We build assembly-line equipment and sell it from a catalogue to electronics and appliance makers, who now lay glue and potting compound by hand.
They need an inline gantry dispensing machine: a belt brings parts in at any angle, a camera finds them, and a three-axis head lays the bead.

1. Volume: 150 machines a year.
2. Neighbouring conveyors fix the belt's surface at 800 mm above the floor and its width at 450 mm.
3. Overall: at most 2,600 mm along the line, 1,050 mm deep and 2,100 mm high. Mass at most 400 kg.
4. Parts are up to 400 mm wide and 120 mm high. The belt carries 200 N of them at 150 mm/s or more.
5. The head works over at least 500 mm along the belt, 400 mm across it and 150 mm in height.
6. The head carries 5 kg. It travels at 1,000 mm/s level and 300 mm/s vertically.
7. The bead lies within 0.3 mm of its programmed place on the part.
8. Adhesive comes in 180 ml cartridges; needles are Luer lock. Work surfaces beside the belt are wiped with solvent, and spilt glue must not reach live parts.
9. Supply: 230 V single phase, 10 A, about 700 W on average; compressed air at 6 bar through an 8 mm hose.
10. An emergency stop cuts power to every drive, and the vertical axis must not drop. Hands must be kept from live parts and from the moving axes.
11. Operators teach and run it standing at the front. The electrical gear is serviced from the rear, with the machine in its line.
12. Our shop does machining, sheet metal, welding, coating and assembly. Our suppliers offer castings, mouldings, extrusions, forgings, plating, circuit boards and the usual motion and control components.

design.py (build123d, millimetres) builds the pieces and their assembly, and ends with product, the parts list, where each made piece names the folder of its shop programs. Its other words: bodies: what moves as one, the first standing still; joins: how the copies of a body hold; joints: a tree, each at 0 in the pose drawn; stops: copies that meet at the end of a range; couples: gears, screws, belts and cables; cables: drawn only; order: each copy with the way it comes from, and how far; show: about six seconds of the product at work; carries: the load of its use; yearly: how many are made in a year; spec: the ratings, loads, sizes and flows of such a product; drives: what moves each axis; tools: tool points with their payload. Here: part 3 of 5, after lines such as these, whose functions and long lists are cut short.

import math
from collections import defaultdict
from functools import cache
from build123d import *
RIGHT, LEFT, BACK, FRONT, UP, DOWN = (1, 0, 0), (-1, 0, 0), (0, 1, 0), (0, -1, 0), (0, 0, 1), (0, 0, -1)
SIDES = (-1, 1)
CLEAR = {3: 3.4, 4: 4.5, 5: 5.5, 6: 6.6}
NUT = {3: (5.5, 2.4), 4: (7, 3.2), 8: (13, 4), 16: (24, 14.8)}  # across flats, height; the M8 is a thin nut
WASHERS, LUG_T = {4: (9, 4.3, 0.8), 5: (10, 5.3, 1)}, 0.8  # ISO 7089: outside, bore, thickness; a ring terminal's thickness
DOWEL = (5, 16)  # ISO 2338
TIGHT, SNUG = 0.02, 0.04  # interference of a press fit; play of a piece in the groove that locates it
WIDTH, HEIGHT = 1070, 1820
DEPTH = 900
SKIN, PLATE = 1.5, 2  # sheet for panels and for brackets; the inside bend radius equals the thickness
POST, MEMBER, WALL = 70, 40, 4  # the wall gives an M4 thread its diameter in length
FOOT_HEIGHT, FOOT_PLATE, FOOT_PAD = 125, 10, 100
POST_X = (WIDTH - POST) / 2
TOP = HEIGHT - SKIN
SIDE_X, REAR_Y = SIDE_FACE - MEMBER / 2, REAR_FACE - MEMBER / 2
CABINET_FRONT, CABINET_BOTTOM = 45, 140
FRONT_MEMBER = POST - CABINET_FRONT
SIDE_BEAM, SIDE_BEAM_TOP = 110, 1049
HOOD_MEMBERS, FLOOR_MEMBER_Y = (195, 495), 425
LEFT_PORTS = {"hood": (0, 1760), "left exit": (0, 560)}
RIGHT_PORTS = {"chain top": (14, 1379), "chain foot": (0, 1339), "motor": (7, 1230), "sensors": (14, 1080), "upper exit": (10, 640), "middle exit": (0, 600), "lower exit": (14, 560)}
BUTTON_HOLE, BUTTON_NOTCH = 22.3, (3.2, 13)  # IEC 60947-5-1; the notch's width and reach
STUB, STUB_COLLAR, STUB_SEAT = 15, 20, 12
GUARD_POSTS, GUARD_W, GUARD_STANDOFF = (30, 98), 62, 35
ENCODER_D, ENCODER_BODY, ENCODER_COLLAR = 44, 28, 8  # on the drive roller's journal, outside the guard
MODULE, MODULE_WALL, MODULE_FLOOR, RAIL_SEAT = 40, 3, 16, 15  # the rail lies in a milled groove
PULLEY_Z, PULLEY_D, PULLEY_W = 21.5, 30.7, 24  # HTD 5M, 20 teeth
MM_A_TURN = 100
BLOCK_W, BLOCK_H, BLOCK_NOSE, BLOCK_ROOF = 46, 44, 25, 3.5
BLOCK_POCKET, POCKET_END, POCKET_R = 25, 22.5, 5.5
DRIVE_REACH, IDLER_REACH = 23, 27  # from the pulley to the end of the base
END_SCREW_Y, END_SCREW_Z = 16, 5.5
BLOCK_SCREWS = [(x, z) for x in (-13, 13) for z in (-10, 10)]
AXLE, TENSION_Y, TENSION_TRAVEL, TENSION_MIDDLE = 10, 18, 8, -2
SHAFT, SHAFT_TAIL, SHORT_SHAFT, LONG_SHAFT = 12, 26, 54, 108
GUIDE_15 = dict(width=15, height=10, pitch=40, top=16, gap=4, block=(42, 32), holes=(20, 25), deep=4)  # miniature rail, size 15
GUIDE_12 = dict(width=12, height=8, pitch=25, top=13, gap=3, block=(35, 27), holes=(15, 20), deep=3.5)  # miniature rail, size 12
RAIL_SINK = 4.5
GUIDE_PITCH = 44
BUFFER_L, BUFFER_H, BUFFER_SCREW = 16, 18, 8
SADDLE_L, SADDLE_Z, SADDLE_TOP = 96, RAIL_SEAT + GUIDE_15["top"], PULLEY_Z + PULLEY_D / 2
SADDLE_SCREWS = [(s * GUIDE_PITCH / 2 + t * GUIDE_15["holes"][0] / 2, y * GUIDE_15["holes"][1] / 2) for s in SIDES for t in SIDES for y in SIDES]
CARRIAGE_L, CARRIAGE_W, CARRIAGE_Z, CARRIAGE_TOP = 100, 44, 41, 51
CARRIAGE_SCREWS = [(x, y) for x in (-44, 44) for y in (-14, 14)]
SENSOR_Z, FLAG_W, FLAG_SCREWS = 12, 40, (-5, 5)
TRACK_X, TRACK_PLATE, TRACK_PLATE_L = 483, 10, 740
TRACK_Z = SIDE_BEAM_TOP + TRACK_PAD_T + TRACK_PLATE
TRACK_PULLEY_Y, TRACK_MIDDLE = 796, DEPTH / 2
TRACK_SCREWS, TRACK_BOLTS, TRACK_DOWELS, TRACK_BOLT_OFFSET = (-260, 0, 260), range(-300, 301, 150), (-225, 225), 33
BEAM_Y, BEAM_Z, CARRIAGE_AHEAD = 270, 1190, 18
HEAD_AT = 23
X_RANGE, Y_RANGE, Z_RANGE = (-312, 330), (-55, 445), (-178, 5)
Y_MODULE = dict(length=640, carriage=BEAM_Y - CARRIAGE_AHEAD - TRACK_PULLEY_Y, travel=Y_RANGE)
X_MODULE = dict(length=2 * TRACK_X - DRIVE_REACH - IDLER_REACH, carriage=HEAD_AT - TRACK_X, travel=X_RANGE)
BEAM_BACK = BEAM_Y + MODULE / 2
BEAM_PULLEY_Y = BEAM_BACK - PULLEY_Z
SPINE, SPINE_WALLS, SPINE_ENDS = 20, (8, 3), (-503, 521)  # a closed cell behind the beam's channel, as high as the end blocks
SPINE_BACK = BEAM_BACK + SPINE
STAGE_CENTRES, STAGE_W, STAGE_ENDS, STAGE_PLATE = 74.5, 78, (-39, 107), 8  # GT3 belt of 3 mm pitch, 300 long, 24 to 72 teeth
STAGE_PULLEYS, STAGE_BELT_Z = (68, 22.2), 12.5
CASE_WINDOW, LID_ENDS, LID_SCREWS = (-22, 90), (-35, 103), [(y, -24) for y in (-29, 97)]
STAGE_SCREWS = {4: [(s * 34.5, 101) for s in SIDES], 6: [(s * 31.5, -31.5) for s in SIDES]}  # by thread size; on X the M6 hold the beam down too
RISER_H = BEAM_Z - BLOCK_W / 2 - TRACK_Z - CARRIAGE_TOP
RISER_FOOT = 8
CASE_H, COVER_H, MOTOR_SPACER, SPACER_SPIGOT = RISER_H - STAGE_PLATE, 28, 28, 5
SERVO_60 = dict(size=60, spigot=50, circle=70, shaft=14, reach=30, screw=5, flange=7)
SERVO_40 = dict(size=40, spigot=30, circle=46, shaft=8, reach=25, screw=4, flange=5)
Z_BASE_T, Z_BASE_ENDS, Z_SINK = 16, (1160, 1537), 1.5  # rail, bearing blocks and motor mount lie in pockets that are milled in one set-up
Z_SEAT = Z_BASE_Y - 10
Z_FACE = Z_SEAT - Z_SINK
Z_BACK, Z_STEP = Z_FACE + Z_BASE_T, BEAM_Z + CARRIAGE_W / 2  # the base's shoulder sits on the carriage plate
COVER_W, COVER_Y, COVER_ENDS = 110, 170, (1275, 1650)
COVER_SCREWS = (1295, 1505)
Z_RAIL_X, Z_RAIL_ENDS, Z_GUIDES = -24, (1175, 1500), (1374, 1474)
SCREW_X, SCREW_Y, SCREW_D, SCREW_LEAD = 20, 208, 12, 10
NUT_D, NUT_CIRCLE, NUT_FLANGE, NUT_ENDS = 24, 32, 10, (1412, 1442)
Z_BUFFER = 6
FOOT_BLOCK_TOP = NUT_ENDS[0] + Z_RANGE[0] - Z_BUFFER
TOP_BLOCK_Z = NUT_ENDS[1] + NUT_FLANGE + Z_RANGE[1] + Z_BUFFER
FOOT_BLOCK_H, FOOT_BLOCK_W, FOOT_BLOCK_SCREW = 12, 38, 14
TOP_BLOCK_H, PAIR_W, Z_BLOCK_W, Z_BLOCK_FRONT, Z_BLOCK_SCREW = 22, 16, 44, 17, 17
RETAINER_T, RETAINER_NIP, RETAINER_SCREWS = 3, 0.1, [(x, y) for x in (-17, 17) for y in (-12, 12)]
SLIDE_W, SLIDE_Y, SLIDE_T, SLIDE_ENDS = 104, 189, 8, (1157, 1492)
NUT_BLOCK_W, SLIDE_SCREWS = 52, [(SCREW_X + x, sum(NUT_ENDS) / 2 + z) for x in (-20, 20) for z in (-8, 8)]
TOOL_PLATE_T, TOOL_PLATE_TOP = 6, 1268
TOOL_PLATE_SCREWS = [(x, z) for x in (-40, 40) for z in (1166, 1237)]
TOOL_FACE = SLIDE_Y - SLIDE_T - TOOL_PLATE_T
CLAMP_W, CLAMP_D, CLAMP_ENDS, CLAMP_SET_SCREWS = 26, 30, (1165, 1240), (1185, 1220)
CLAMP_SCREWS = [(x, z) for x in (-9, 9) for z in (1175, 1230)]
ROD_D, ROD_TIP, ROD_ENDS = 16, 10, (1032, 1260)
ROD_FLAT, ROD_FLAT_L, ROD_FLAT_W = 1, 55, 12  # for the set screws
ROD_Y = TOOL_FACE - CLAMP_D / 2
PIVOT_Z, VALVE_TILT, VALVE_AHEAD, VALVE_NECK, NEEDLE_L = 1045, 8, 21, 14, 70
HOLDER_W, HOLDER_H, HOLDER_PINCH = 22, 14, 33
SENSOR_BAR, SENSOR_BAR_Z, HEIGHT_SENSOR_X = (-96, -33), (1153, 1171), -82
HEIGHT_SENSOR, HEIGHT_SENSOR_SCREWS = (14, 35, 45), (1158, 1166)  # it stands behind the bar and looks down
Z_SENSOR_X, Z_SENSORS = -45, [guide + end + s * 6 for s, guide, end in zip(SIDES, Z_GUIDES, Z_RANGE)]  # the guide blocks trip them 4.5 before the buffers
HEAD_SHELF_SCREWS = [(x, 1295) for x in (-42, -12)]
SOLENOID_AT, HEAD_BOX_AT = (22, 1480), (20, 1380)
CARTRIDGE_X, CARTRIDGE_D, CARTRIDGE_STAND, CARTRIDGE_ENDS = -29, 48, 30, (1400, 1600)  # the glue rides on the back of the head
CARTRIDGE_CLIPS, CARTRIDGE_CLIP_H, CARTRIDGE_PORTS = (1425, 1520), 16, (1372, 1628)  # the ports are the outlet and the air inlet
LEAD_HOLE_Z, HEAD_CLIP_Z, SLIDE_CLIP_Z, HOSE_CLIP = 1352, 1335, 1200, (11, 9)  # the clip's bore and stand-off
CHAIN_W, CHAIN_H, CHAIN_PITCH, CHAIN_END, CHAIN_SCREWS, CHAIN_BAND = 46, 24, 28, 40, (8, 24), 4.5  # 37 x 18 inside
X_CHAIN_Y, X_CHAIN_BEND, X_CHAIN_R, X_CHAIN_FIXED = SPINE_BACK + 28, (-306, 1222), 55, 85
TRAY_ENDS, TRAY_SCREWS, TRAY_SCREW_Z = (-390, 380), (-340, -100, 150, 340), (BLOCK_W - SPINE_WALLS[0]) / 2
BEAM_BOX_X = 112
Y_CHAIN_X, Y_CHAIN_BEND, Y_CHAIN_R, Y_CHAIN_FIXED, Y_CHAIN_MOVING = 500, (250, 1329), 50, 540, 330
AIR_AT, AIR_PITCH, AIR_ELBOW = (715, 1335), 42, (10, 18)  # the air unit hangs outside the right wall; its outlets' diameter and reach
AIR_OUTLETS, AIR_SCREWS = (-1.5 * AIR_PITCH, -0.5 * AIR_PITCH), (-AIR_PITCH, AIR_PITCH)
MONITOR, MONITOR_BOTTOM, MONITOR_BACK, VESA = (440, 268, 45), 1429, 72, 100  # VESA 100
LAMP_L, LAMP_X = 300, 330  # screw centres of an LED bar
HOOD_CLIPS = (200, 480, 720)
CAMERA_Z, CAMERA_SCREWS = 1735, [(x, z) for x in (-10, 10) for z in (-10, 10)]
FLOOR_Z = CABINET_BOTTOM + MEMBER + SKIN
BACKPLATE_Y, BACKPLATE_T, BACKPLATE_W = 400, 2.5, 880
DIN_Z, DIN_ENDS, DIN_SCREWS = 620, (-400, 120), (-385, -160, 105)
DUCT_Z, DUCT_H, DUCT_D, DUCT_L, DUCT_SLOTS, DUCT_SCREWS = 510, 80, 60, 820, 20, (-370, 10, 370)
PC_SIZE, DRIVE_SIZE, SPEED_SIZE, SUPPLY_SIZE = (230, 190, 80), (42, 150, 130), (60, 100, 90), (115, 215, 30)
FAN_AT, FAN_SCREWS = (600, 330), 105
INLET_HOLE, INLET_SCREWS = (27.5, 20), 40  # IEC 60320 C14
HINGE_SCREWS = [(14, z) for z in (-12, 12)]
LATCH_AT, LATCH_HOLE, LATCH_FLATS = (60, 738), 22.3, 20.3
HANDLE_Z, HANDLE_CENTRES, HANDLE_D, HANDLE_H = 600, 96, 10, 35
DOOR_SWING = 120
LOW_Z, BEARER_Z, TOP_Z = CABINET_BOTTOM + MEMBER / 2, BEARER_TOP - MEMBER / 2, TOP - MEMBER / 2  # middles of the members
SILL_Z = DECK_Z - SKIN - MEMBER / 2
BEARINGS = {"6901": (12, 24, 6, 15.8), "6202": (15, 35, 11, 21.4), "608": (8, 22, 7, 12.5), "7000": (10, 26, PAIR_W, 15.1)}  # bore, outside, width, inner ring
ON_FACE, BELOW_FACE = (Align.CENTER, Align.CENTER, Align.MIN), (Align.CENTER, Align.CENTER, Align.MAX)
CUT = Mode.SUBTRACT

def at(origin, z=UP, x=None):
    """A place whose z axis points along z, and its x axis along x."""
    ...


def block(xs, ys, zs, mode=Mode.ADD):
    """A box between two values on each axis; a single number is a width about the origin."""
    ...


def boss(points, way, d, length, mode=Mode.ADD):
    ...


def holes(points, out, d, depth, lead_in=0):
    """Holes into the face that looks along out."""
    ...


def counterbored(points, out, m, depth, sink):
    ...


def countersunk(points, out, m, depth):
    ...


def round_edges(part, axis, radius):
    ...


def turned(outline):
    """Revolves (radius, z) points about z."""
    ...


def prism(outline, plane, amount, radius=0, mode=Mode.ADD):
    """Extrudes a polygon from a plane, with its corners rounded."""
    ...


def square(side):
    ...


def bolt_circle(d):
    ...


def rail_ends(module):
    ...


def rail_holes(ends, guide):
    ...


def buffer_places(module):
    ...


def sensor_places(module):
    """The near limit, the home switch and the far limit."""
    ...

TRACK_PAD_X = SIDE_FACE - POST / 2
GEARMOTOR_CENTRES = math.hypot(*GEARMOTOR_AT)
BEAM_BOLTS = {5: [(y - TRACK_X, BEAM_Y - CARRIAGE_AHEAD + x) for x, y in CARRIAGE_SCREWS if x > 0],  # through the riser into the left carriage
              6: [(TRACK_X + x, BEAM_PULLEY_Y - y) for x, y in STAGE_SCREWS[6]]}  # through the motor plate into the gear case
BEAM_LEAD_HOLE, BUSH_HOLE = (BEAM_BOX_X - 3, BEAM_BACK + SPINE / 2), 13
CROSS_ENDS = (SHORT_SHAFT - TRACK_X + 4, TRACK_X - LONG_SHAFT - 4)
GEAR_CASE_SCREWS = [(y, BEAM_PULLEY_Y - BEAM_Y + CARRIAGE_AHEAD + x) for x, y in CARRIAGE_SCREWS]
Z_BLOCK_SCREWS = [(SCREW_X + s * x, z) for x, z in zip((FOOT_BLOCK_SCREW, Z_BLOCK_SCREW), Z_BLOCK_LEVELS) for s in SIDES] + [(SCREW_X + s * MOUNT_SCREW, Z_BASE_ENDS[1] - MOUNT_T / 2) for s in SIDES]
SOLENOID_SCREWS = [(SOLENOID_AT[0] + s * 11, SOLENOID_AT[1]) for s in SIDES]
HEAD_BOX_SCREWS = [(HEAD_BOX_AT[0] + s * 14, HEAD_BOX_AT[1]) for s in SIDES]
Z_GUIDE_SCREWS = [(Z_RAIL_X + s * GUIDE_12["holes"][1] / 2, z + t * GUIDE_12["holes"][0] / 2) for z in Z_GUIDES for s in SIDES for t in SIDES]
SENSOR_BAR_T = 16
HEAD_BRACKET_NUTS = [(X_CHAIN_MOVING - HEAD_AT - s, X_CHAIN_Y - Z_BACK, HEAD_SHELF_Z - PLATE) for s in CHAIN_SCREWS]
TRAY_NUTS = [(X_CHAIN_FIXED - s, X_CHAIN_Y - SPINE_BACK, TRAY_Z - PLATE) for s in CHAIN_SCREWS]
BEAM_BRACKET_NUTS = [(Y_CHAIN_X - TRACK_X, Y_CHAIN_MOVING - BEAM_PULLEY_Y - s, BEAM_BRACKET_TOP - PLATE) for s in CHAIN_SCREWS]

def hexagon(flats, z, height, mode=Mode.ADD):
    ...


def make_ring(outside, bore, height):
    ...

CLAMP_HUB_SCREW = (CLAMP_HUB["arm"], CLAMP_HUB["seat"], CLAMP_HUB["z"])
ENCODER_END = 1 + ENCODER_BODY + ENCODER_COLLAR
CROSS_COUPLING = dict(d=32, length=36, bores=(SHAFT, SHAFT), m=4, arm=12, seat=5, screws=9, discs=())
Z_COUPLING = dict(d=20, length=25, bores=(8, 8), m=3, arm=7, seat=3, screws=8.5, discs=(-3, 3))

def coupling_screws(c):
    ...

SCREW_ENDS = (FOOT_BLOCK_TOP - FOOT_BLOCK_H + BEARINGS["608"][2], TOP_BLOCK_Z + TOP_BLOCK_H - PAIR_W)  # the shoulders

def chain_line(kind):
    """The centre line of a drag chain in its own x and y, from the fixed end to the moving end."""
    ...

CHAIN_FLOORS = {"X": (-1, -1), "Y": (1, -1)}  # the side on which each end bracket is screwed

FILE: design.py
def make_monitor():
    w, h, t = MONITOR
    with BuildPart() as case:  # its back lies on z = 0, the screen looks along +z
        block(w, h, (t - 18, t))
        round_edges(case, Axis.Z, 6)
        block(w - 110, h - 70, (0, t - 18))
        block(w - 30, (26 - h / 2, h / 2 - 14), (t - 4, t), CUT)
        holes([(x, y, 0) for x, y in square(VESA)], DOWN, 4, 9)
    return case.part


def make_screen():
    w, h, t = MONITOR
    with BuildPart() as screen:
        block(w - 30, (26 - h / 2, h / 2 - 14), (t - 4, t - 2))
    return screen.part


def make_camera():
    with BuildPart() as camera:  # its mounting face lies on x = 0; the C-mount lens looks down
        block((-29, 0), 29, 42)
        boss([(-14.5, 0, -21)], DOWN, 25.4, 6)
        boss([(-14.5, 0, -27)], DOWN, 32, 38)
        holes([(-14.5, 0, -65)], DOWN, 26, 3)
        holes([(0, y, z) for y, z in CAMERA_SCREWS], RIGHT, 3, 5)
    return camera.part


def make_lamp():
    with BuildPart() as lamp:  # it hangs from z = 0 on two swivel brackets
        block(LAMP_L - 24, 30, (-36, -14))
        chamfer(lamp.edges().filter_by(Axis.X).group_by(Axis.Z)[0], 4)
        for s in SIDES:
            block((s * (LAMP_L / 2 - 12), s * (LAMP_L / 2 - 10)), 20, (-30, 0))
            block((s * (LAMP_L / 2 - 12), s * (LAMP_L / 2 + 8)), 20, (-2, 0))
        holes([(s * LAMP_L / 2, 0, 0) for s in SIDES], UP, CLEAR[4], 2)
    return lamp.part


def make_operator(collar, height):
    """The body of a 22 mm panel switch; the panel's front is z = 0."""
    with BuildPart() as body:
        turned([(0, -22), (11, -22), (11, 0), (collar / 2, 0), (collar / 2, height - 1), (collar / 2 - 1, height), (0, height)])
        block(BUTTON_NOTCH[0] - 0.3, (0, BUTTON_NOTCH[1] - 0.3), (-SKIN, 0))
    return body.part


def make_green_cap():
    with BuildPart() as cap:
        turned([(0, 11), (11.5, 11), (11.5, 13), (10, 14), (0, 14)])
    return cap.part


def make_mushroom():
    with BuildPart() as head:
        turned([(0, 11), (10, 11), (10, 20), (20, 20), (20, 31), (17, 36), (9, 39), (0, 39)])
    return head.part


def make_isolator_knob():
    with BuildPart() as knob:
        boss([(0, 0, 6)], UP, 38, 6)
        block(10, 42, (12, 28))
    return knob.part


def make_contacts():
    with BuildPart() as contacts:
        block(30, 40, (-50, -14))
        holes([(0, 0, -14)], UP, 22, 8)
        holes([(x, y, -50) for x in (-8, 8) for y in (-13, 13)], DOWN, 6, 2)
    return contacts.part


def make_gland():
    with BuildPart() as gland:
        turned([(4, -9), (8, -9), (8, 0), (10, 0), (10, 18), (7, 23), (4, 23)])
        hexagon(21, 0, 5)
        holes([(0, 0, 5)], UP, 8, 5)
    return gland.part


def make_inlet():
    with BuildPart() as inlet:  # the panel's front is z = 0
        with BuildSketch():
            SlotOverall(INLET_SCREWS + 10, 24)
        extrude(amount=3)
        with BuildSketch():
            RectangleRounded(INLET_HOLE[0] - 0.4, INLET_HOLE[1] - 0.4, 2.3)
        extrude(amount=-16)
        prism([(-12, -8), (12, -8), (12, 3), (7, 8), (-7, 8), (-12, 3)], Plane.XY.offset(-14), 17, 1, CUT)
        with Locations((-7, -2, -14), (7, -2, -14), (0, 2, -14)):
            Box(2, 4, 15, align=ON_FACE)
            Box(0.8, 6.3, 10, align=BELOW_FACE)  # the tabs
        countersunk([(s * INLET_SCREWS / 2, 0, 3) for s in SIDES], UP, 3, 3)
    return inlet.part


def make_inlet_boot():
    w, h = (size - 0.4 for size in INLET_HOLE)
    with BuildPart() as boot:  # it grips the inlet's back and covers the live tabs; the leads leave through its end
        block(w + 2, h + 2, (-32, -5))
        block(w - TIGHT, h - TIGHT, (-31, -5), CUT)
        holes([(0, 0, -32)], DOWN, 12, 1)
    return boot.part


def make_fan():
    with BuildPart() as frame:
        block(120, 120, (0, 25))
        round_edges(frame, Axis.Z, 6)
        holes([(0, 0, 25)], UP, 115, 25)
        block(118, 5, (0, 3))
        block(5, 118, (0, 3))
        boss([(0, 0, 0)], UP, 42, 4)
        holes([(x, y, 25) for x, y in square(FAN_SCREWS)], UP, CLEAR[4], 25)
    return frame.part


def make_fan_rotor():
    with BuildPart() as rotor:
        boss([(0, 0, 4)], UP, 42, 20)
        with PolarLocations(37, 7):
            with Locations((0, 0, 14)):
                Box(36, 24, 1.5, rotation=(40, 0, 0))
    return rotor.part


def make_regulator():
    shut_off, strainer = 1.5 * AIR_PITCH, 0.5 * AIR_PITCH
    with BuildPart() as unit:  # shut-off valve, filter and two regulators in a row; it lies on the wall at z = 0, and an elbow from each regulator passes through
        block(4 * AIR_PITCH, 44, (0, 42))
        boss([(x, 22, 21) for x in AIR_OUTLETS], BACK, 30, 34)
        boss([(x, 0, 42) for x in AIR_OUTLETS], UP, 36, 14)
        boss([(strainer, -22, 21)], FRONT, 36, 70)
        boss([(shut_off, 22, 21)], BACK, 26, 16)
        boss([(2 * AIR_PITCH, 0, 21)], RIGHT, 15, 16)
        holes([(2 * AIR_PITCH + 16, 0, 21)], RIGHT, 8, 14)
        boss([(x, 0, 0) for x in AIR_OUTLETS], DOWN, *AIR_ELBOW)
        holes([(x, 0, 0) for x in AIR_SCREWS], DOWN, 4, 9)
    return unit.part


def make_cartridge():
    r, (low, high), (outlet, inlet), collar = CARTRIDGE_D / 2, CARTRIDGE_ENDS, CARTRIDGE_PORTS, CARTRIDGE_CLIPS[1] + CARTRIDGE_CLIP_H / 2
    with BuildPart() as retainer:  # its collar rests on the upper clip; the cap comes off to change the cartridge
        turned([(0, outlet - 7), (7, outlet - 7), (7, low - 16), (12, low - 16), (r, low), (r, collar), (r + 3, collar), (r + 3, collar + 5), (r, collar + 5),
                (r, high - 20), (r + 3, high - 20), (r + 3, high + 14), (6, high + 18), (6, inlet + 6), (0, inlet + 6)])
        boss([(0, 0, outlet)], LEFT, 11, 16)
        boss([(0, 0, inlet)], BACK, 9, 14)
    return retainer.part


def make_cartridge_clip():
    with BuildPart() as clip:  # its foot stands on z = 0, the cartridge lies along y
        block(20, CARTRIDGE_CLIP_H, (0, 10))
        boss([(0, -CARTRIDGE_CLIP_H / 2, CARTRIDGE_STAND)], BACK, CARTRIDGE_D + 5, CARTRIDGE_CLIP_H)
        boss([(0, -CARTRIDGE_CLIP_H / 2, CARTRIDGE_STAND)], BACK, CARTRIDGE_D, CARTRIDGE_CLIP_H, CUT)
        block(CARTRIDGE_D - 8, CARTRIDGE_CLIP_H, (CARTRIDGE_STAND, 2 * CARTRIDGE_STAND), CUT)
        counterbored([(0, 0, 10)], UP, 4, 10, 6.5)
    return clip.part


def make_device(size, ears=(0,), fins=0):
    """A cased unit that hangs by its ears with its upper edge on y = 0 and its back on z = 0."""
    w, h, d = size
    with BuildPart() as case:
        block(w, (-h, 0), (0, d))
        for x in ears:
            block((x - 12, x + 12), (-h - 12, 12), (0, 2))
        holes([(x, y, 2) for x in ears for y in (6, -h - 6)], UP, CLEAR[4], 2)
        if fins:
            with Locations((0, -h / 2, d)):
                with GridLocations(w / (fins + 1), 1, fins, 1):
                    Box(w / (fins + 1) / 2, h, 20, mode=CUT)
        else:
            block(w - 16, (-32, -12), (d - 1, d), CUT)  # display
            boss([(0, -h / 2 - 8, d)], UP, 20, 10)
    return case.part


def make_supply():
    w, h, d = SUPPLY_SIZE
    with BuildPart() as case:
        block(w, (-h, 0), (0, d))
        block(w - 10, (-17, 0), (20, d), CUT)
        holes([(0, -0.7 * h, d)], UP, 58, 2)
        block(24, (-h - 12, 12), (0, 2))
        holes([(0, y, 2) for y in (6, -h - 6)], UP, CLEAR[4], 2)
    return case.part


def make_din_rail():
    half = [(13.5, 0), (13.5, 6.5), (17.5, 6.5), (17.5, 7.5), (12.5, 7.5), (12.5, 1)]
    with BuildPart() as rail:  # EN 60715, 35 x 7.5
        prism([*half, *[(-y, z) for y, z in half[::-1]]], Plane.YZ.offset(-DIN_ENDS[1]), DIN_ENDS[1] - DIN_ENDS[0])
        holes([(-x, 0, 1) for x in DIN_SCREWS], UP, CLEAR[4], 1)
    return rail.part


DIN_H = 90
DIN_DEVICES = {"Breaker": (-360, 36, 68), "Mains filter": (-300, 50, 60), "Terminal row": (-200, 140, 52), "Contactor": (-80, 45, 80), "Safety relay": (60, 45, 110)}  # x, width, depth


def make_din_device(name):
    _, w, d = DIN_DEVICES[name]
    with BuildPart() as case:
        block(w, DIN_H, (7.5, min(d, 56)))
        block(w, 45, (7.5, d + 6))
        for s in SIDES:  # the spring foot that hooks behind the rail
            block(w, (s * 17.5, s * 19), (4.5, 7.5))
            block(w, (s * 17, s * 19), (4.5, 6.5))
        with Locations(*[(0, s * 34, min(d, 56)) for s in SIDES]):
            with GridLocations(14, 1, w // 14, 1):
                Cylinder(3, 8, mode=CUT)
    return case.part


def make_duct():
    with BuildPart() as duct:
        block(DUCT_L, DUCT_H, (0, DUCT_D))
        block(DUCT_L, DUCT_H - 3, (1.5, DUCT_D), CUT)
        with Locations((0, 0, 6)):
            with GridLocations(DUCT_SLOTS, 1, DUCT_L // DUCT_SLOTS, 1):
                Box(12, DUCT_H, DUCT_D - 10, align=ON_FACE, mode=CUT)
        for s in SIDES:  # the lid catches in these grooves
            block(DUCT_L, (s * (DUCT_H / 2 - 0.5), s * DUCT_H / 2), (DUCT_D - 4, DUCT_D - 2), CUT)
        holes([(-x, 0, 1.5) for x in DUCT_SCREWS], UP, CLEAR[4], 1.5)
    return duct.part


def make_duct_lid():
    with BuildPart() as lid:
        block(DUCT_L, DUCT_H + 3, (DUCT_D - 4, DUCT_D + 1.5))
        block(DUCT_L, DUCT_H, (DUCT_D - 2, DUCT_D), CUT)
        block(DUCT_L, DUCT_H - 1, (DUCT_D - 4, DUCT_D), CUT)
    return lid.part


ENCODER_TETHER, ENCODER_HUB = GUARD_POSTS[1] - GEARMOTOR_CENTRES, (19, 26)  # the hub's sleeve and collar


def make_belt_encoder():
    with BuildPart() as body:  # its spring tether lies on the guard at z = 0, under a screw of the guard
        boss([(0, 0, 1)], UP, ENCODER_D, ENCODER_BODY)
        block((ENCODER_TETHER - 6, 4 - ENCODER_D / 2), 14, (0, 1))
        holes([(0, 0, 1 + ENCODER_BODY)], UP, ENCODER_HUB[0] + 0.1, ENCODER_BODY)
        holes([(ENCODER_TETHER, 0, 1)], UP, CLEAR[4], 1)
    return body.part


def make_encoder_hub():
    (sleeve, collar), neck = (d / 2 for d in ENCODER_HUB), ENCODER_END - ENCODER_COLLAR + 0.1
    with BuildPart() as hub:  # the set screw lies at +y
        turned([(STUB / 2, 1), (sleeve, 1), (sleeve, neck), (collar, neck), (collar, ENCODER_END), (STUB / 2, ENCODER_END)])
        boss([(0, 0, ENCODER_END - ENCODER_COLLAR / 2)], BACK, 4, collar, CUT)
    return hub.part


def make_handle():
    half = HANDLE_CENTRES / 2
    with BuildPart() as handle:  # it stands on z = 0, along x
        with BuildLine() as bow:
            FilletPolyline((-half, 0, 0), (-half, 0, HANDLE_H - HANDLE_D / 2), (half, 0, HANDLE_H - HANDLE_D / 2), (half, 0, 0), radius=12)
        with BuildSketch(Location((-half, 0, 0))) as bar:
            Circle(HANDLE_D / 2)
        sweep(bar.sketch, bow.wire())
        holes([(s * half, 0, 0) for s in SIDES], DOWN, 4, 10)
    return handle.part


HINGE_T = 6


def make_hinge_leaf(moving):
    """The pin is z, the leaves' backs lie on y = -HINGE_T; the door's leaf lies at +x, and meets a lug when it is open."""
    s, stop = (1 if moving else -1), math.radians(DOOR_SWING)
    with BuildPart() as leaf:
        block((s * 6.2, s * 20), (-HINGE_T, 0), 40)
        if moving:
            block((0, 7), (-HINGE_T + 0.5, 0), 15.9)
            Cylinder(HINGE_T - 0.3, 15.9)
            Cylinder(2.55, 16, mode=CUT)
        else:
            for end in SIDES:
                block((-7, 0), (-HINGE_T + 0.5, 0), (end * 8, end * 20))
                boss([(0, 0, end * 8)], (0, 0, end), 2 * HINGE_T - 0.6, 12)
            Cylinder(2.5, 16)
            prism([(-7, -1), (-7, 4), (7 * math.cos(stop), 7 * math.sin(stop)), (10 * math.cos(stop), 10 * math.sin(stop)), (-11, 2), (-11, -1)], Plane.XY.offset(-5), 10)
        countersunk([(s * x, 0, z) for x, z in HINGE_SCREWS], BACK, 4, HINGE_T)
    return leaf.part


def make_latch_barrel():
    with BuildPart() as barrel:  # the half ring at its back limits the turn to a quarter
        turned([(6.05, -18), (11, -18), (11, 0), (14, 0), (13, 4), (8.05, 4), (8.05, -4), (6.05, -4)])
        block(22, (-11, 0), (-22, -18))
        boss([(0, 0, -22)], UP, 12.1, 4, CUT)
        with Locations((0, 0, -22)):
            add(make_ring(40, 21, 4), mode=CUT)
        for s in SIDES:
            block((s * (LATCH_FLATS - 0.3) / 2, s * 12), 24, (-22, 0), CUT)
    return barrel.part


LATCH_GRIP = MEMBER + SKIN


def make_latch_spindle():
    with BuildPart() as spindle:
        turned([(0, -LATCH_GRIP), (6, -LATCH_GRIP), (6, -3.95), (8, -3.95), (8, 4), (0, 4)])
        block(2, 14, (1.5, 4), CUT)
        block((0, 7), (0, 7), (-22, -18.05))
    return spindle.part


def make_latch_cam():
    with BuildPart() as cam:
        block(18, (-9, 38), (-LATCH_GRIP - 4, -LATCH_GRIP))
        chamfer(cam.edges().filter_by(Axis.Y).group_by(Axis.Z)[-1], 2)  # it draws the door in as it turns
    return cam.part


# ======================================================================== Where each copy goes, in the order of assembly

PLACES, BODIES, JOINS, JOINTS, COUPLES, STOPS = defaultdict(list), defaultdict(list, frame=[]), [], [], [], []
SCREW_STANDARDS = {"Cap screw": "ISO4762", "Button screw": "ISO7380", "Countersunk screw": "ISO10642", "Set screw": "ISO4026", "Hexagon bolt": "ISO4017"}
SCREWS, HERE = {}, Location()


def listed(vector):
    return [round(v, 4) + 0.0 for v in vector]

class Bench:
    """A group that is built aside. Places and directions are given in its own frame."""

    def __init__(self, frame=HERE, body="frame"):
        self.frame, self.body, self.steps = frame, body, []

    def point(self, p):
        return listed((self.frame * Pos(*p)).position)

    def way(self, v):
        return listed((self.frame * Pos(*v)).position - self.frame.position)

    def aside(self, frame=HERE, body=None):
        return Bench(self.frame * frame, body or self.body)

    def copy(self, piece, place=HERE, body=None):
        PLACES[piece].append(self.frame * place)
        BODIES[body or self.body].append(name := f"{piece}-{len(PLACES[piece])}")
        return name

    def step(self, names, way, travel=60, **how):
        self.steps.append({"put": names, **({"from": self.way(way), "travel": travel} if way else {}), **how})

    def put(self, piece, places=HERE, way=None, travel=60, body=None, join=None, **how):
        """One copy, or a list of copies that come the same way; join is (other copies, kind)."""
        names = [self.copy(piece, p, body) for p in (places if isinstance(places, list) else [places])]
        self.step(names, way, travel, **how)
        JOINS.extend([name, other, join[-1]] for name in names for other in (join or ())[:-1])
        return names if isinstance(places, list) else names[0]

    def unit(self, parts, way, travel=60):
        """The parts of one bought unit, as (piece, place, body), which go in together."""
        names = [self.copy(*part) for part in parts]
        self.step(names, way, travel)
        return names

    def screws(self, kind, m, length, points, out, body=None, travel=0, **how):
        SCREWS[name := f"{kind} M{m}x{length}"] = {"bought": f"{SCREW_STANDARDS[kind]} M{m}x{length}"}
        return self.put(name, [at(p, out) for p in points], None if how else out, travel or length + 5, body, **how)

    def take(self, name, group, way=None, travel=60, path=None):
        self.steps.append({"group": name, "steps": group.steps})
        self.step([f"@{name}"], way, travel, **({"path": [self.way(move) for move in path]} if path else {}))

    def clinched(self, piece, place, *rows):
        """A sheet with its clinch nuts, as a group; a row is their places on the sheet and the way that this face looks."""
        group = self.aside(place)
        sheet = group.put(piece)
        for points, out in rows:
            group.put("Clinch nut", [at(p, out) for p in points], out, 10, join=(sheet, "press"))
        return group

    def washers(self, m, points, out):
        """Gives the points on which the screws' heads bear."""
        self.put(f"Washer M{m}", [at(p, out) for p in points], out, 10)
        return [Vector(p) + Vector(out) * WASHERS[m][2] for p in points]

    def earth(self, point, out, lead, sheet=None):
        """A ring terminal whose wire leaves along lead: under a screw of its own, or on a stud through the sheet."""
        top = Vector(point) + Vector(out) * LUG_T
        if sheet:
            self.put("Stud", at(Vector(point) - Vector(out) * SKIN, out), -Vector(out), 15, join=(sheet, "press"))
        self.put("Earth lug", at(point, out, lead), out, 15)
        if sheet:
            self.put("Nut M4", at(top, out), out, 15)
        else:
            self.screws("Button screw", 4, 6, [top], out)

    def bearing(self, size, place, way, shaft, housing, turning):
        inner, outer = self.unit([(f"Bearing {size} inner", place, turning), (f"Bearing {size} outer", place)], way)
        JOINS.extend([ring, seat, "press"] for ring, seat in ((inner, shaft), (outer, housing)) if seat)
        return inner, outer

    def hinge(self, name, on, point, axis, **more):
        JOINTS.append({"name": name, "type": "hinge", "on": on, "moves": name, "at": self.point(point), "axis": self.way(axis), **more})


def cap(bench, *screws, **how):
    return bench.screws("Cap screw", *screws, **how)


def button(bench, *screws, **how):
    return bench.screws("Button screw", *screws, **how)


def weld_frame(line):
    """MIG fillets all round; the frame is powder coated after welding."""
    frame, half = Bench(), POST / 2
    front = [frame.put("Front post", Pos(s * POST_X, half) * Rot(0, 0, 90 + s * 90), UP) for s in SIDES]
    rear = [frame.put(f"{name} rear post", Pos(s * POST_X, DEPTH - half), UP) for s, name in zip(SIDES, ("Left", "Right"))]
    corners = [(s * POST_X, y) for y in (half, DEPTH - half) for s in SIDES]
    for (x, y), upright in zip(corners, front + rear):
        frame.put("Foot plate", Pos(x, y, FOOT_HEIGHT), DOWN, join=(upright, "weld"))

    def sides(piece, z, x=SIDE_X):
        """A member on each side, its panel holes outward; the right one is turned over."""
        places = [at((-x, DEPTH / 2, z), UP, BACK), at((x, DEPTH / 2, z), DOWN, BACK)]
        return [frame.put(piece, places[k], (s, 0, 0), 100, join=(front[k], rear[k], "weld")) for k, s in enumerate(SIDES)]

    front_y = CABINET_FRONT + FRONT_MEMBER / 2
    low = sides("Side member", LOW_Z)
    frame.put("Front member", at((0, front_y, LOW_Z), DOWN), FRONT, 100, join=(*front, "weld"))
    frame.put("Rear member", Pos(0, REAR_Y, LOW_Z), BACK, 100, join=(*rear, "weld"))
    under = frame.put("Floor member", Pos(0, FLOOR_MEMBER_Y, LOW_Z), UP, join=(*low, "weld"))
    frame.put("Floor", Pos(0, 0, FLOOR_Z - SKIN), UP, HEIGHT, join=(*low, under, "weld"))
    bearers = [frame.put(f"{name} bearer", at((s * SIDE_X, DEPTH / 2, BEARER_Z), UP, BACK), (s, 0, 0), 100, join=(front[s > 0], rear[s > 0], "weld")) for s, name in zip(SIDES, ("Left", "Right"))]
    frame.put("Floor member", at((0, BACKPLATE_Y - MEMBER / 2, BEARER_Z), BACK), UP, join=(*bearers, "weld"))
    frame.put("Front member", Pos(0, front_y, SILL_Z), FRONT, 100, join=(*front, "weld"))
    frame.put("Rear member", [Pos(0, REAR_Y, z) for z in (SILL_Z, TOP_Z)], BACK, 100, join=(*rear, "weld"))
    for s, beam in zip(SIDES, sides("Side beam", SIDE_BEAM_TOP - SIDE_BEAM / 2, TRACK_PAD_X)):
        frame.put("Track pad", at((s * TRACK_PAD_X, TRACK_MIDDLE, SIDE_BEAM_TOP), UP, (0, s, 0)), UP, join=(beam, "weld"))
    frame.put("Head member", Pos(0, SKIN + MEMBER / 2, TOP_Z), UP, join=(*front, "weld"))
    high = sides("Side member", TOP_Z)
    frame.put("Hood member", [Pos(0, y, TOP_Z) for y in HOOD_MEMBERS], UP, join=(*high, "weld"))
    for x, y in corners:
        foot = Bench(Pos(x, y))
        foot.unit([("Foot",), ("Foot pad",)], UP)
        foot.put("Nut M16", Pos(0, 0, FOOT_HEIGHT - NUT[16][1]), UP)
        frame.take(f"foot {len(PLACES['Foot'])}", foot, DOWN)
    line.take("frame", frame)
    for s, ports, upright in zip(SIDES, (LEFT_PORTS, RIGHT_PORTS), rear):
        line.put("Grommet", [at((s * POST_X + x, DEPTH - POST, z), FRONT) for x, z in ports.values()], FRONT, 20, join=(upright, "snap"))
    line.put("Cable clip", [at((-POST_X - 2, y, TOP - MEMBER), DOWN, BACK) for y in HOOD_CLIPS], DOWN, join=(high[0], "glue"))


def belt_module(name, axis, frame, module, fixed, moving, side, reach, sensors):
    """Rail, blocks, end blocks, belt and carriage. side: the way along y in which the drive shaft stands out."""
    bench, long, x = Bench(frame, fixed), axis == "X", module["carriage"]
    kind, ends, shaft_body = "Beam" if long else "Track", rail_ends(module), f"{axis.lower()} shaft"
    idler_x, idler_body = -DRIVE_REACH - module["length"] - IDLER_REACH, f"{name} idler"
    bench.put(f"{kind} base")
    bench.put(f"{kind} rail", Pos(sum(ends) / 2, 0, RAIL_SEAT), UP)
    cap(bench, 3, 10, [(u, 0, RAIL_SEAT + GUIDE_15["height"] - RAIL_SINK) for u in rail_holes(ends, GUIDE_15)], UP)
    bench.put(f"{kind} guide block", [Pos(x + s * GUIDE_PITCH / 2, 0, RAIL_SEAT) for s in SIDES], RIGHT, 90 - x, moving)
    buffers = bench.put("Buffer", [Pos(u, 0, MODULE_FLOOR) for u in buffer_places(module)], UP)
    cap(bench, 4, 20, [(u, s * BUFFER_SCREW, MODULE_FLOOR + BUFFER_H - 4.5) for u in buffer_places(module) for s in SIDES], UP)

    drive, on_shaft = bench.aside(), at((0, 0, PULLEY_Z), (0, side, 0), (side, 0, 0))
    housing = drive.put("Drive block")
    pulley = drive.put("Axis pulley", on_shaft, DOWN, body=shaft_body)
    keyed = drive.aside(on_shaft, shaft_body)
    shaft = keyed.put("Long shaft" if reach == LONG_SHAFT else "Short shaft")
    keyed.put("Key 4x16", at((SHAFT / 2 - 2.5, 0, 0), RIGHT, UP), RIGHT, 10, join=(shaft, "press"))
    drive.take(f"{name} shaft", keyed, (0, side, 0))
    drive.screws("Set screw", 4, 6, [(0, 0, PULLEY_Z - SHAFT / 2 - 6)], DOWN, shaft_body)
    for s in [-side] if reach == LONG_SHAFT else SIDES:  # the long shaft's second bearing is in the motor spacer
        drive.bearing("6901", at((0, s * (BLOCK_W / 2 - BEARINGS["6901"][2]), PULLEY_Z), (0, s, 0)), (0, s, 0), shaft, housing, shaft_body)
        drive.put("Circlip 12", at((0, s * BLOCK_W / 2, PULLEY_Z), (0, s, 0)), (0, s, 0), reach, shaft_body, (shaft, "snap"))
    bench.take(f"{name} drive end", drive, RIGHT)
    cap(bench, 4, 60, [(BLOCK_NOSE, s * END_SCREW_Y, END_SCREW_Z) for s in SIDES], RIGHT)

    idler, across = bench.aside(Pos(idler_x, 0, 0) * Rot(0, 0, 180)), at((0, 0, PULLEY_Z), BACK)
    idler.put("Idler block")
    wheel, _ = idler.unit([("Idler pulley", across, idler_body), ("Idler sleeve", across * Pos(0, 0, 0.05 - BLOCK_POCKET / 2))], DOWN)
    idler.put("Idler axle", across, BACK)
    idler.screws("Hexagon bolt", 4, 30, [(BLOCK_NOSE, s * TENSION_Y, PULLEY_Z) for s in SIDES], RIGHT)  # an open spanner turns them from above, behind the front post
    bench.take(f"{name} idler end", idler, LEFT)
    cap(bench, 4, 65, [(idler_x - BLOCK_NOSE, s * END_SCREW_Y, END_SCREW_Z) for s in SIDES], LEFT)
    bench.hinge(idler_body, fixed, (idler_x, 0, PULLEY_Z), BACK)

    saddle = bench.put("Saddle", Pos(x, 0, SADDLE_Z), UP, body=moving)
    STOPS.extend({"joint": axis.lower(), "at": end, "between": [saddle, buffer]} for end, buffer in zip(module["travel"], buffers))
    belt = bench.put(f"{kind} belt", at((0, 0, PULLEY_Z), BACK, LEFT), in_place="threaded")
    bench.put("Carriage plate", Pos(x, 0, 0), UP, body=moving)
    cap(bench, 3, 20, [(x + u, v, CARRIAGE_TOP - 3.5) for u, v in SADDLE_SCREWS], UP, moving)
    COUPLES.append({"follows": idler_body, "drive": shaft_body, "between": [wheel, pulley], "belt": belt})
    if sensors:
        bench.hinge(shaft_body, fixed, (0, 0, PULLEY_Z), BACK)
        COUPLES.append({"follows": shaft_body, "drive": axis.lower(), "ratio": 360 / MM_A_TURN, "between": [pulley, saddle], "belt": belt})
        bench.put("Proximity sensor", [at((u, -MODULE / 2, SENSOR_Z), FRONT) for u in sensor_places(module)], FRONT)
        cap(bench, 3, 10, [(u, -MODULE / 2 - 5, SENSOR_Z) for u in sensor_places(module)], FRONT)
        bench.put("Sensor flag", Pos(x, -CARRIAGE_W / 2, 0), FRONT, body=moving)
        button(bench, 3, 6, [(x + u, -CARRIAGE_W / 2 - SKIN, (CARRIAGE_Z + CARRIAGE_TOP) / 2) for u in FLAG_SCREWS], FRONT, moving)
    return bench, shaft


def servo(axis, place, turn, body):
    """A motor's three parts; turn swings its plugs round the shaft."""
    return [(f"{axis} motor", place * Rot(0, 0, turn)), (f"{axis} encoder", place * Rot(0, 0, turn)), (f"{axis} rotor", place, body)]


def reduction(module, axis, side, shaft, spacer, turn):
    """Motor plate, servo and the 3:1 belt stage, on the side of a module's drive block."""
    bench = module.aside(at((0, side * (BLOCK_W / 2 + spacer + STAGE_PLATE), PULLEY_Z), (0, -side, 0), (side, 0, 0)))
    bench.steps, shaft_body, rotor_body = module.steps, f"{axis.lower()} shaft", f"{axis.lower()} rotor"
    if spacer:
        housing = bench.put("Motor spacer", Pos(0, 0, STAGE_PLATE), DOWN, 100)
        bench.bearing("6901", Pos(0, 0, STAGE_PLATE), DOWN, shaft, housing, shaft_body)
        bench.put("Circlip 12", at((0, 0, STAGE_PLATE), DOWN), DOWN, body=shaft_body, join=(shaft, "snap"))
    bench.put("Motor plate", HERE, DOWN)
    cap(bench, 4, 12 + spacer, [(x, y, 4) for x, y in BLOCK_SCREWS], DOWN)
    bench.put("Key 4x16", at((SHAFT / 2 - 2.5, 0, -STAGE_BELT_Z), RIGHT, UP), RIGHT, 10, shaft_body, (shaft, "press"))
    large = bench.put("Large pulley", at((0, 0, -STAGE_BELT_Z), DOWN), DOWN, body=shaft_body)
    bench.screws("Set screw", 4, 6, [(0, -SHAFT / 2 - 6, -STAGE_BELT_Z)], FRONT, shaft_body)
    motor = bench.aside(Pos(0, STAGE_CENTRES, STAGE_PLATE))
    *_, rotor = motor.unit(servo(axis, HERE, turn, rotor_body), UP)
    hub = motor.aside(at((0, 0, -STAGE_PLATE - STAGE_BELT_Z), DOWN), rotor_body)
    hub.steps = motor.steps
    small = hub.put("Small pulley", HERE, UP, join=(rotor, "clamp"))
    cap(hub, 3, 12, [CLAMP_HUB_SCREW], BACK)
    bench.take(f"{axis} motor", motor, UP)
    cap(bench, 4, 14, bench.washers(4, [(x, STAGE_CENTRES + y, STAGE_PLATE + SERVO_60["flange"]) for x, y in bolt_circle(SERVO_60["circle"])], UP), UP)
    belt = bench.put("Stage belt", at((0, 0, -STAGE_BELT_Z), UP, BACK), in_place="wound")
    bench.hinge(rotor_body, module.body, (0, STAGE_CENTRES, 0), (0, 0, -side))
    COUPLES.append({"follows": rotor_body, "drive": shaft_body, "between": [small, large], "belt": belt})
    return bench


def couple_shafts(bench, piece, coupling, place, way, body, shaft):
    """A clamp coupling goes on the first shaft; what it gives tightens it once the second shaft is in."""
    name = bench.put(piece, place, way, body=body, join=(shaft, "clamp"))

    def tighten(other, length):
        hub = bench.aside(place, body)
        hub.steps = bench.steps
        cap(hub, coupling["m"], length, coupling_screws(coupling), BACK)
        JOINS.append([name, other, "clamp"])
    return tighten


def fit_tracks(line):
    tracks = []
    for s, name in zip(SIDES, ("left y", "right y")):
        bench, shaft = belt_module(name, "Y", at((s * TRACK_X, TRACK_PULLEY_Y, TRACK_Z), UP, BACK), Y_MODULE, "frame", "beam", s, LONG_SHAFT if s > 0 else SHORT_SHAFT, s > 0)
        middle = TRACK_MIDDLE - TRACK_PULLEY_Y
        bench.put("Track plate", Pos(middle, 0, 0) * Rot(0, 0, 90 - s * 90), DOWN)
        bench.screws("Countersunk screw", 4, 16, [(middle + x, t * END_SCREW_Y, -TRACK_PLATE) for x in TRACK_SCREWS for t in SIDES], DOWN)
        if s > 0:
            stage = reduction(bench, "Y", s, shaft, MOTOR_SPACER, 90)
            stage.put("Gear cover", HERE, DOWN)
            for m, screws in STAGE_SCREWS.items():
                cap(stage, m, 8 + 2 * m, [(x, y, STAGE_PLATE) for x, y in screws], UP)
        tracks.append((name, bench, shaft))
    (left, left_bench, left_shaft), (right, right_bench, right_shaft) = tracks
    y, z = TRACK_PULLEY_Y, TRACK_Z + PULLEY_Z
    bolts = {s: [(s * (TRACK_X + TRACK_BOLT_OFFSET), TRACK_MIDDLE + v, TRACK_Z) for v in TRACK_BOLTS] for s in SIDES}
    line.take(left, left_bench, LEFT, 200)
    cap(line, 5, 18, line.washers(5, bolts[-1], UP), UP)
    tighten_left = couple_shafts(line, "Cross coupling", CROSS_COUPLING, at((CROSS_ENDS[0] - 2, y, z), RIGHT, BACK), RIGHT, "y shaft", left_shaft)
    cross = line.put("Cross shaft", at((CROSS_ENDS[0], y, z), RIGHT), RIGHT, 1000, "y shaft")
    tighten_right = couple_shafts(line, "Cross coupling", CROSS_COUPLING, at((CROSS_ENDS[1] + 2, y, z), LEFT, FRONT), RIGHT, "y shaft", cross)
    line.take(right, right_bench, path=[(20, 0, 0), (0, 0, 60), (-150, 0, 0), (0, -DEPTH, 0)])
    line.put("Dowel", [Pos(TRACK_X + TRACK_BOLT_OFFSET, TRACK_MIDDLE + v, TRACK_Z - DOWEL[1]) for v in TRACK_DOWELS], UP, 25, join=("Track pad-2", "press"))
    cap(line, 5, 18, line.washers(5, bolts[1], UP), UP)
    tighten_left(cross, 12)
    tighten_right(right_shaft, 12)


def fit_beam(line):
    top, carriage_y = TRACK_Z + CARRIAGE_TOP, BEAM_Y - CARRIAGE_AHEAD
    bench, shaft = belt_module("x", "X", at((TRACK_X, BEAM_BACK, BEAM_Z), FRONT), X_MODULE, "beam", "head", -1, SHORT_SHAFT, True)
    stage = reduction(bench, "X", -1, shaft, 0, 0)
    beam = Bench(body="beam")
    beam.steps = bench.steps
    beam.put("Riser", Pos(-TRACK_X, carriage_y, top), DOWN)
    cap(beam, 4, 25, [(-TRACK_X + x, BEAM_PULLEY_Y + y, top + RISER_H - 17) for x, y in BLOCK_SCREWS], DOWN)
    beam.take("chain tray", beam.clinched("Chain tray", Pos(0, SPINE_BACK, 0), (TRAY_NUTS, DOWN)), BACK)
    button(beam, 4, 8, [(x, SPINE_BACK + PLATE, BEAM_Z + TRAY_SCREW_Z) for x in TRAY_SCREWS], BACK)
    for out in (UP, DOWN):
        beam.put("Cable bush", at((*BEAM_LEAD_HOLE, BEAM_Z + out[2] * BLOCK_W / 2), out), out, 20, join=("Beam base-1", "snap"))
    beam.put("Junction box", Pos(BEAM_BOX_X, BEAM_BACK - SENSOR_Z, BEAM_Z + MODULE / 2), UP)
    cap(beam, 3, 8, [(BEAM_BOX_X + s * 14, BEAM_BACK - SENSOR_Z, BEAM_Z + MODULE / 2 + 4) for s in SIDES], UP)
    stage.steps = line.steps
    stage.put("Gear case", HERE, UP)
    cap(stage, 5, 16, [(x, y, RISER_FOOT - CASE_H) for x, y in GEAR_CASE_SCREWS], UP, travel=70)
    line.take("beam", bench, path=[(0, 0, 90), (1200, 0, 0)])
    cap(stage, 4, 16, [(x, y, STAGE_PLATE) for x, y in STAGE_SCREWS[4]], UP, travel=150)
    for m, length in ((5, 65), (6, 30)):
        cap(line, m, length, [(x, y, top + RISER_H + SPINE_WALLS[0]) for x, y in BEAM_BOLTS[m]], UP, "beam", 120)
    stage.put("Case lid", Pos(STAGE_W / 2, 0, 0), RIGHT)
    button(stage, 3, 6, [(STAGE_W / 2 + SKIN, y, z) for y, z in LID_SCREWS], RIGHT)
    cap(line, 5, 16, [(-TRACK_X + y, carriage_y + x, top + RISER_FOOT) for x, y in CARRIAGE_SCREWS if x < 0], UP, "beam")
    beam.steps = line.steps
    beam.take("beam bracket", beam.clinched("Beam bracket", Pos(TRACK_X, BEAM_PULLEY_Y, BEAM_Z + BLOCK_W / 2), (BEAM_BRACKET_NUTS, DOWN)), UP)
    cap(beam, 4, 10, [(TRACK_X + x, BEAM_PULLEY_Y + y, BEAM_Z + BLOCK_W / 2 + PLATE) for x, y in BLOCK_SCREWS], UP)


VALVE_PLACE = Pos(HEAD_AT - HOLDER_W / 2, ROD_Y, PIVOT_Z) * Rot(VALVE_TILT, 0, 0) * Pos(0, -VALVE_AHEAD, 0)


def fit_z_screw(unit):
    """The ball screw with its nut, blocks and bearings goes into the Z base's pockets as one; the motor follows."""
    screw, foot_seat, top_face = unit.aside(Pos(SCREW_X, SCREW_Y, 0)), FOOT_BLOCK_TOP - FOOT_BLOCK_H, TOP_BLOCK_Z + TOP_BLOCK_H
    spindle, nut = screw.unit([("Ball screw", HERE, "z screw"), ("Ball nut", Pos(0, 0, NUT_ENDS[1]), "slide")], UP, 300)
    screw.put("Nut block", Pos(-SCREW_X, SLIDE_Y - SCREW_Y, 0), DOWN, 250, "slide")
    cap(screw, 4, 20, [(x, y, NUT_ENDS[1] + NUT_FLANGE) for x, y in bolt_circle(NUT_CIRCLE)], UP, "slide")
    for piece, z, buffer_z, way, end in (("Foot block", FOOT_BLOCK_TOP, FOOT_BLOCK_TOP, DOWN, Z_RANGE[0]), ("Top block", TOP_BLOCK_Z, TOP_BLOCK_Z - Z_BUFFER, UP, Z_RANGE[1])):
        group = screw.aside()
        housing = group.put(piece, Pos(0, 0, z))
        buffer = group.put("Ring buffer", Pos(0, 0, buffer_z), (0, 0, -way[2]), join=(housing, "glue"))
        screw.take(piece.lower(), group, way, 90)
        STOPS.append({"joint": "z", "at": end, "between": [nut, buffer]})
    screw.bearing("608", Pos(0, 0, foot_seat), DOWN, spindle, None, "z screw")
    screw.put("Circlip 8", at((0, 0, foot_seat), DOWN), DOWN, body="z screw", join=(spindle, "snap"))
    screw.bearing("7000", Pos(0, 0, SCREW_ENDS[1]), UP, spindle, None, "z screw")
    screw.put("Retainer", Pos(0, 0, top_face), UP)
    cap(screw, 3, 8, [(x, y, top_face + RETAINER_T) for x, y in RETAINER_SCREWS], UP)
    screw.put("Lock nut", Pos(0, 0, top_face), UP, body="z screw")
    unit.take("z screw", screw, FRONT)
    cap(unit, 4, 16, [(x, Z_BACK - 6, z) for x, z in Z_BLOCK_SCREWS[:4]], BACK)
    screw.steps = unit.steps
    tighten = couple_shafts(screw, "Z coupling", Z_COUPLING, at((0, 0, Z_BASE_ENDS[1] - 26.5), UP, LEFT), UP, "z screw", spindle)
    screw.put("Motor mount", Pos(0, 0, Z_BASE_ENDS[1]), UP)
    cap(unit, 4, 16, [(x, Z_BACK - 6, z) for x, z in Z_BLOCK_SCREWS[4:]], BACK)
    *_, rotor = screw.unit(servo("Z", Pos(0, 0, Z_BASE_ENDS[1]), 90, "z screw"), UP)
    cap(screw, 4, 12, [(x, y, Z_BASE_ENDS[1] + SERVO_40["flange"]) for x, y in bolt_circle(SERVO_40["circle"])], UP)
    tighten(rotor, 8)
    screw.hinge("z screw", "head", (0, 0, SCREW_ENDS[1]), UP)
    COUPLES.append({"follows": "z screw", "drive": "z", "ratio": -360 / SCREW_LEAD, "between": [spindle, nut], "unit": True})


def fit_head(line):
    unit = Bench(Pos(HEAD_AT, 0, 0), "head")
    base = unit.put("Z base", Pos(0, Z_FACE, 0))
    unit.put("Z rail", at((Z_RAIL_X, Z_SEAT, sum(Z_RAIL_ENDS) / 2), FRONT, UP), FRONT)
    cap(unit, 3, 8, [(Z_RAIL_X, Z_SEAT - GUIDE_12["height"] + RAIL_SINK, z) for z in rail_holes(Z_RAIL_ENDS, GUIDE_12)], FRONT)
    unit.put("Z guide block", [at((Z_RAIL_X, Z_SEAT, z), FRONT, UP) for z in Z_GUIDES], UP, 200, "slide")
    fit_z_screw(unit)
    unit.take("head bracket", unit.clinched("Head bracket", Pos(0, Z_BACK, 0), (HEAD_BRACKET_NUTS, DOWN)), BACK)
    cap(unit, 4, 10, [(x, Z_BACK + PLATE, z) for x, z in HEAD_SHELF_SCREWS], BACK)
    unit.put("Solenoid valve", at((SOLENOID_AT[0], Z_BACK, SOLENOID_AT[1]), BACK, LEFT), BACK)
    cap(unit, 3, 20, [(x, Z_BACK + 15, z) for x, z in SOLENOID_SCREWS], BACK)
    unit.put("Junction box", at((HEAD_BOX_AT[0], Z_BACK, HEAD_BOX_AT[1]), BACK, LEFT), BACK)
    cap(unit, 3, 10, [(x, Z_BACK + 4, z) for x, z in HEAD_BOX_SCREWS], BACK)
    unit.put("Hose clip", at((Z_SENSOR_X, Z_BACK, HEAD_CLIP_Z), BACK), BACK, join=(base, "glue"))
    clips = unit.put("Cartridge clip", [at((CARTRIDGE_X, Z_BACK, z), BACK) for z in CARTRIDGE_CLIPS], BACK)
    button(unit, 4, 10, [(CARTRIDGE_X, Z_BACK + 3.5, z) for z in CARTRIDGE_CLIPS], BACK, travel=70)
    unit.put("Glue cartridge", Pos(CARTRIDGE_X, Z_BACK + CARTRIDGE_STAND, 0), UP, 200, join=(*clips, "clamp"))
    line.take("z unit", unit, FRONT, 400)

    unit.steps = line.steps
    cap(unit, 5, 14, [(x, Z_FACE + 5.5, BEAM_Z + z) for x, z in CARRIAGE_SCREWS], FRONT)
    unit.put("Proximity sensor", [at((Z_SENSOR_X, Z_FACE, z), FRONT, UP) for z in Z_SENSORS], FRONT)
    cap(unit, 3, 10, [(Z_SENSOR_X, Z_FACE - 5, z) for z in Z_SENSORS], FRONT)
    slide = unit.aside(body="slide")
    plate = slide.put("Slide", Pos(0, SLIDE_Y, 0))
    slide.put("Hose clip", at((Z_SENSOR_X, SLIDE_Y, SLIDE_CLIP_Z), BACK, UP), BACK, join=(plate, "glue"))
    line.take("slide", slide, FRONT, 250)
    cap(unit, 3, 30, [(x, SLIDE_Y, z) for x, z in Z_GUIDE_SCREWS], FRONT, "slide", 45)
    cap(unit, 4, 12, [(x, SLIDE_Y - SLIDE_T + 4, z) for x, z in SLIDE_SCREWS], FRONT, "slide")
    tool, holder_place = unit.aside(body="slide"), VALVE_PLACE * Pos(0, VALVE_AHEAD, 0)
    tool.put("Tool plate", Pos(0, TOOL_FACE, 0))
    tool.put("Tool clamp", Pos(0, ROD_Y, 0), FRONT)
    tool.screws("Countersunk screw", 4, 12, [(x, TOOL_FACE + TOOL_PLATE_T, z) for x, z in CLAMP_SCREWS], BACK)
    tool.put("Tool rod", Pos(0, ROD_Y, 0), DOWN, 120)
    tool.screws("Set screw", 5, 6, [(0, ROD_Y - ROD_D / 2 + ROD_FLAT - 6, z) for z in CLAMP_SET_SCREWS], FRONT)
    nose = Bench(holder_place, "slide")
    nose.steps = tool.steps
    holder = nose.put("Valve holder", HERE, LEFT)
    cap(nose, 5, 20, [(7.5 - HOLDER_W / 2, 0, 0)], LEFT)
    valve = nose.put("Dispense valve", Pos(0, -VALVE_AHEAD, 0), DOWN)
    nose.put("Needle", Pos(0, -VALVE_AHEAD, 0), DOWN)
    cap(nose, 3, 16, [(4 - HOLDER_W / 2, -HOLDER_PINCH, 0)], LEFT)
    JOINS.append([holder, valve, "clamp"])
    line.take("tool", tool, FRONT, 250)
    cap(unit, 4, 12, [(x, TOOL_FACE, z) for x, z in TOOL_PLATE_SCREWS[1:]], FRONT, "slide")
    unit.put("Sensor bar", Pos(0, TOOL_FACE, 0), FRONT, 250, "slide")
    cap(unit, 4, 30, [(TOOL_PLATE_SCREWS[0][0], TOOL_FACE - SENSOR_BAR_T, TOOL_PLATE_SCREWS[0][1])], FRONT, "slide")
    unit.put("Height sensor", Pos(HEIGHT_SENSOR_X, TOOL_FACE, SENSOR_BAR_Z[0]), LEFT, 40, "slide")
    cap(unit, 3, 16, [(HEIGHT_SENSOR_X, TOOL_FACE - SENSOR_BAR_T + 5, z) for z in HEIGHT_SENSOR_SCREWS], FRONT, "slide")
    unit.put("Z cover", Pos(0, COVER_Y, 0), FRONT, 250)
    for s in SIDES:
        button(unit, 3, 6, [(s * COVER_W / 2, Z_BACK - Z_BASE_T / 2, z) for z in COVER_SCREWS], (s, 0, 0))


CHAIN_PLACES = {"X": at((0, X_CHAIN_Y, 0), FRONT), "Y": at((Y_CHAIN_X, 0, 0), RIGHT)}


def fit_chain(line, kind, bodies, way_out):
    chain = Bench(CHAIN_PLACES[kind], bodies[0])
    chain.steps, centre = line.steps, chain_line(kind)
    for name, end, side, body in zip(("fixed", "moving"), (centre @ 0, centre @ 1), CHAIN_FLOORS[kind], bodies):
        way_in = [chain.way((0, -side * 2 * CHAIN_H, 0)), chain.way((200, 0, 0))]
        chain.put(f"{kind} chain {name} end", body=body, path=[chain.way((0, -side * 2 * CHAIN_H, 0)), *way_out])
        chain.screws("Countersunk screw", 4, 8, [(end.X - s, end.Y + side * (CHAIN_H / 2 - 3), 0) for s in CHAIN_SCREWS], (0, -side, 0), body, path=way_in)


CONVEYOR_PULLEYS = (46.6, 37.1)  # HTD 5M, 30 and 24 teeth
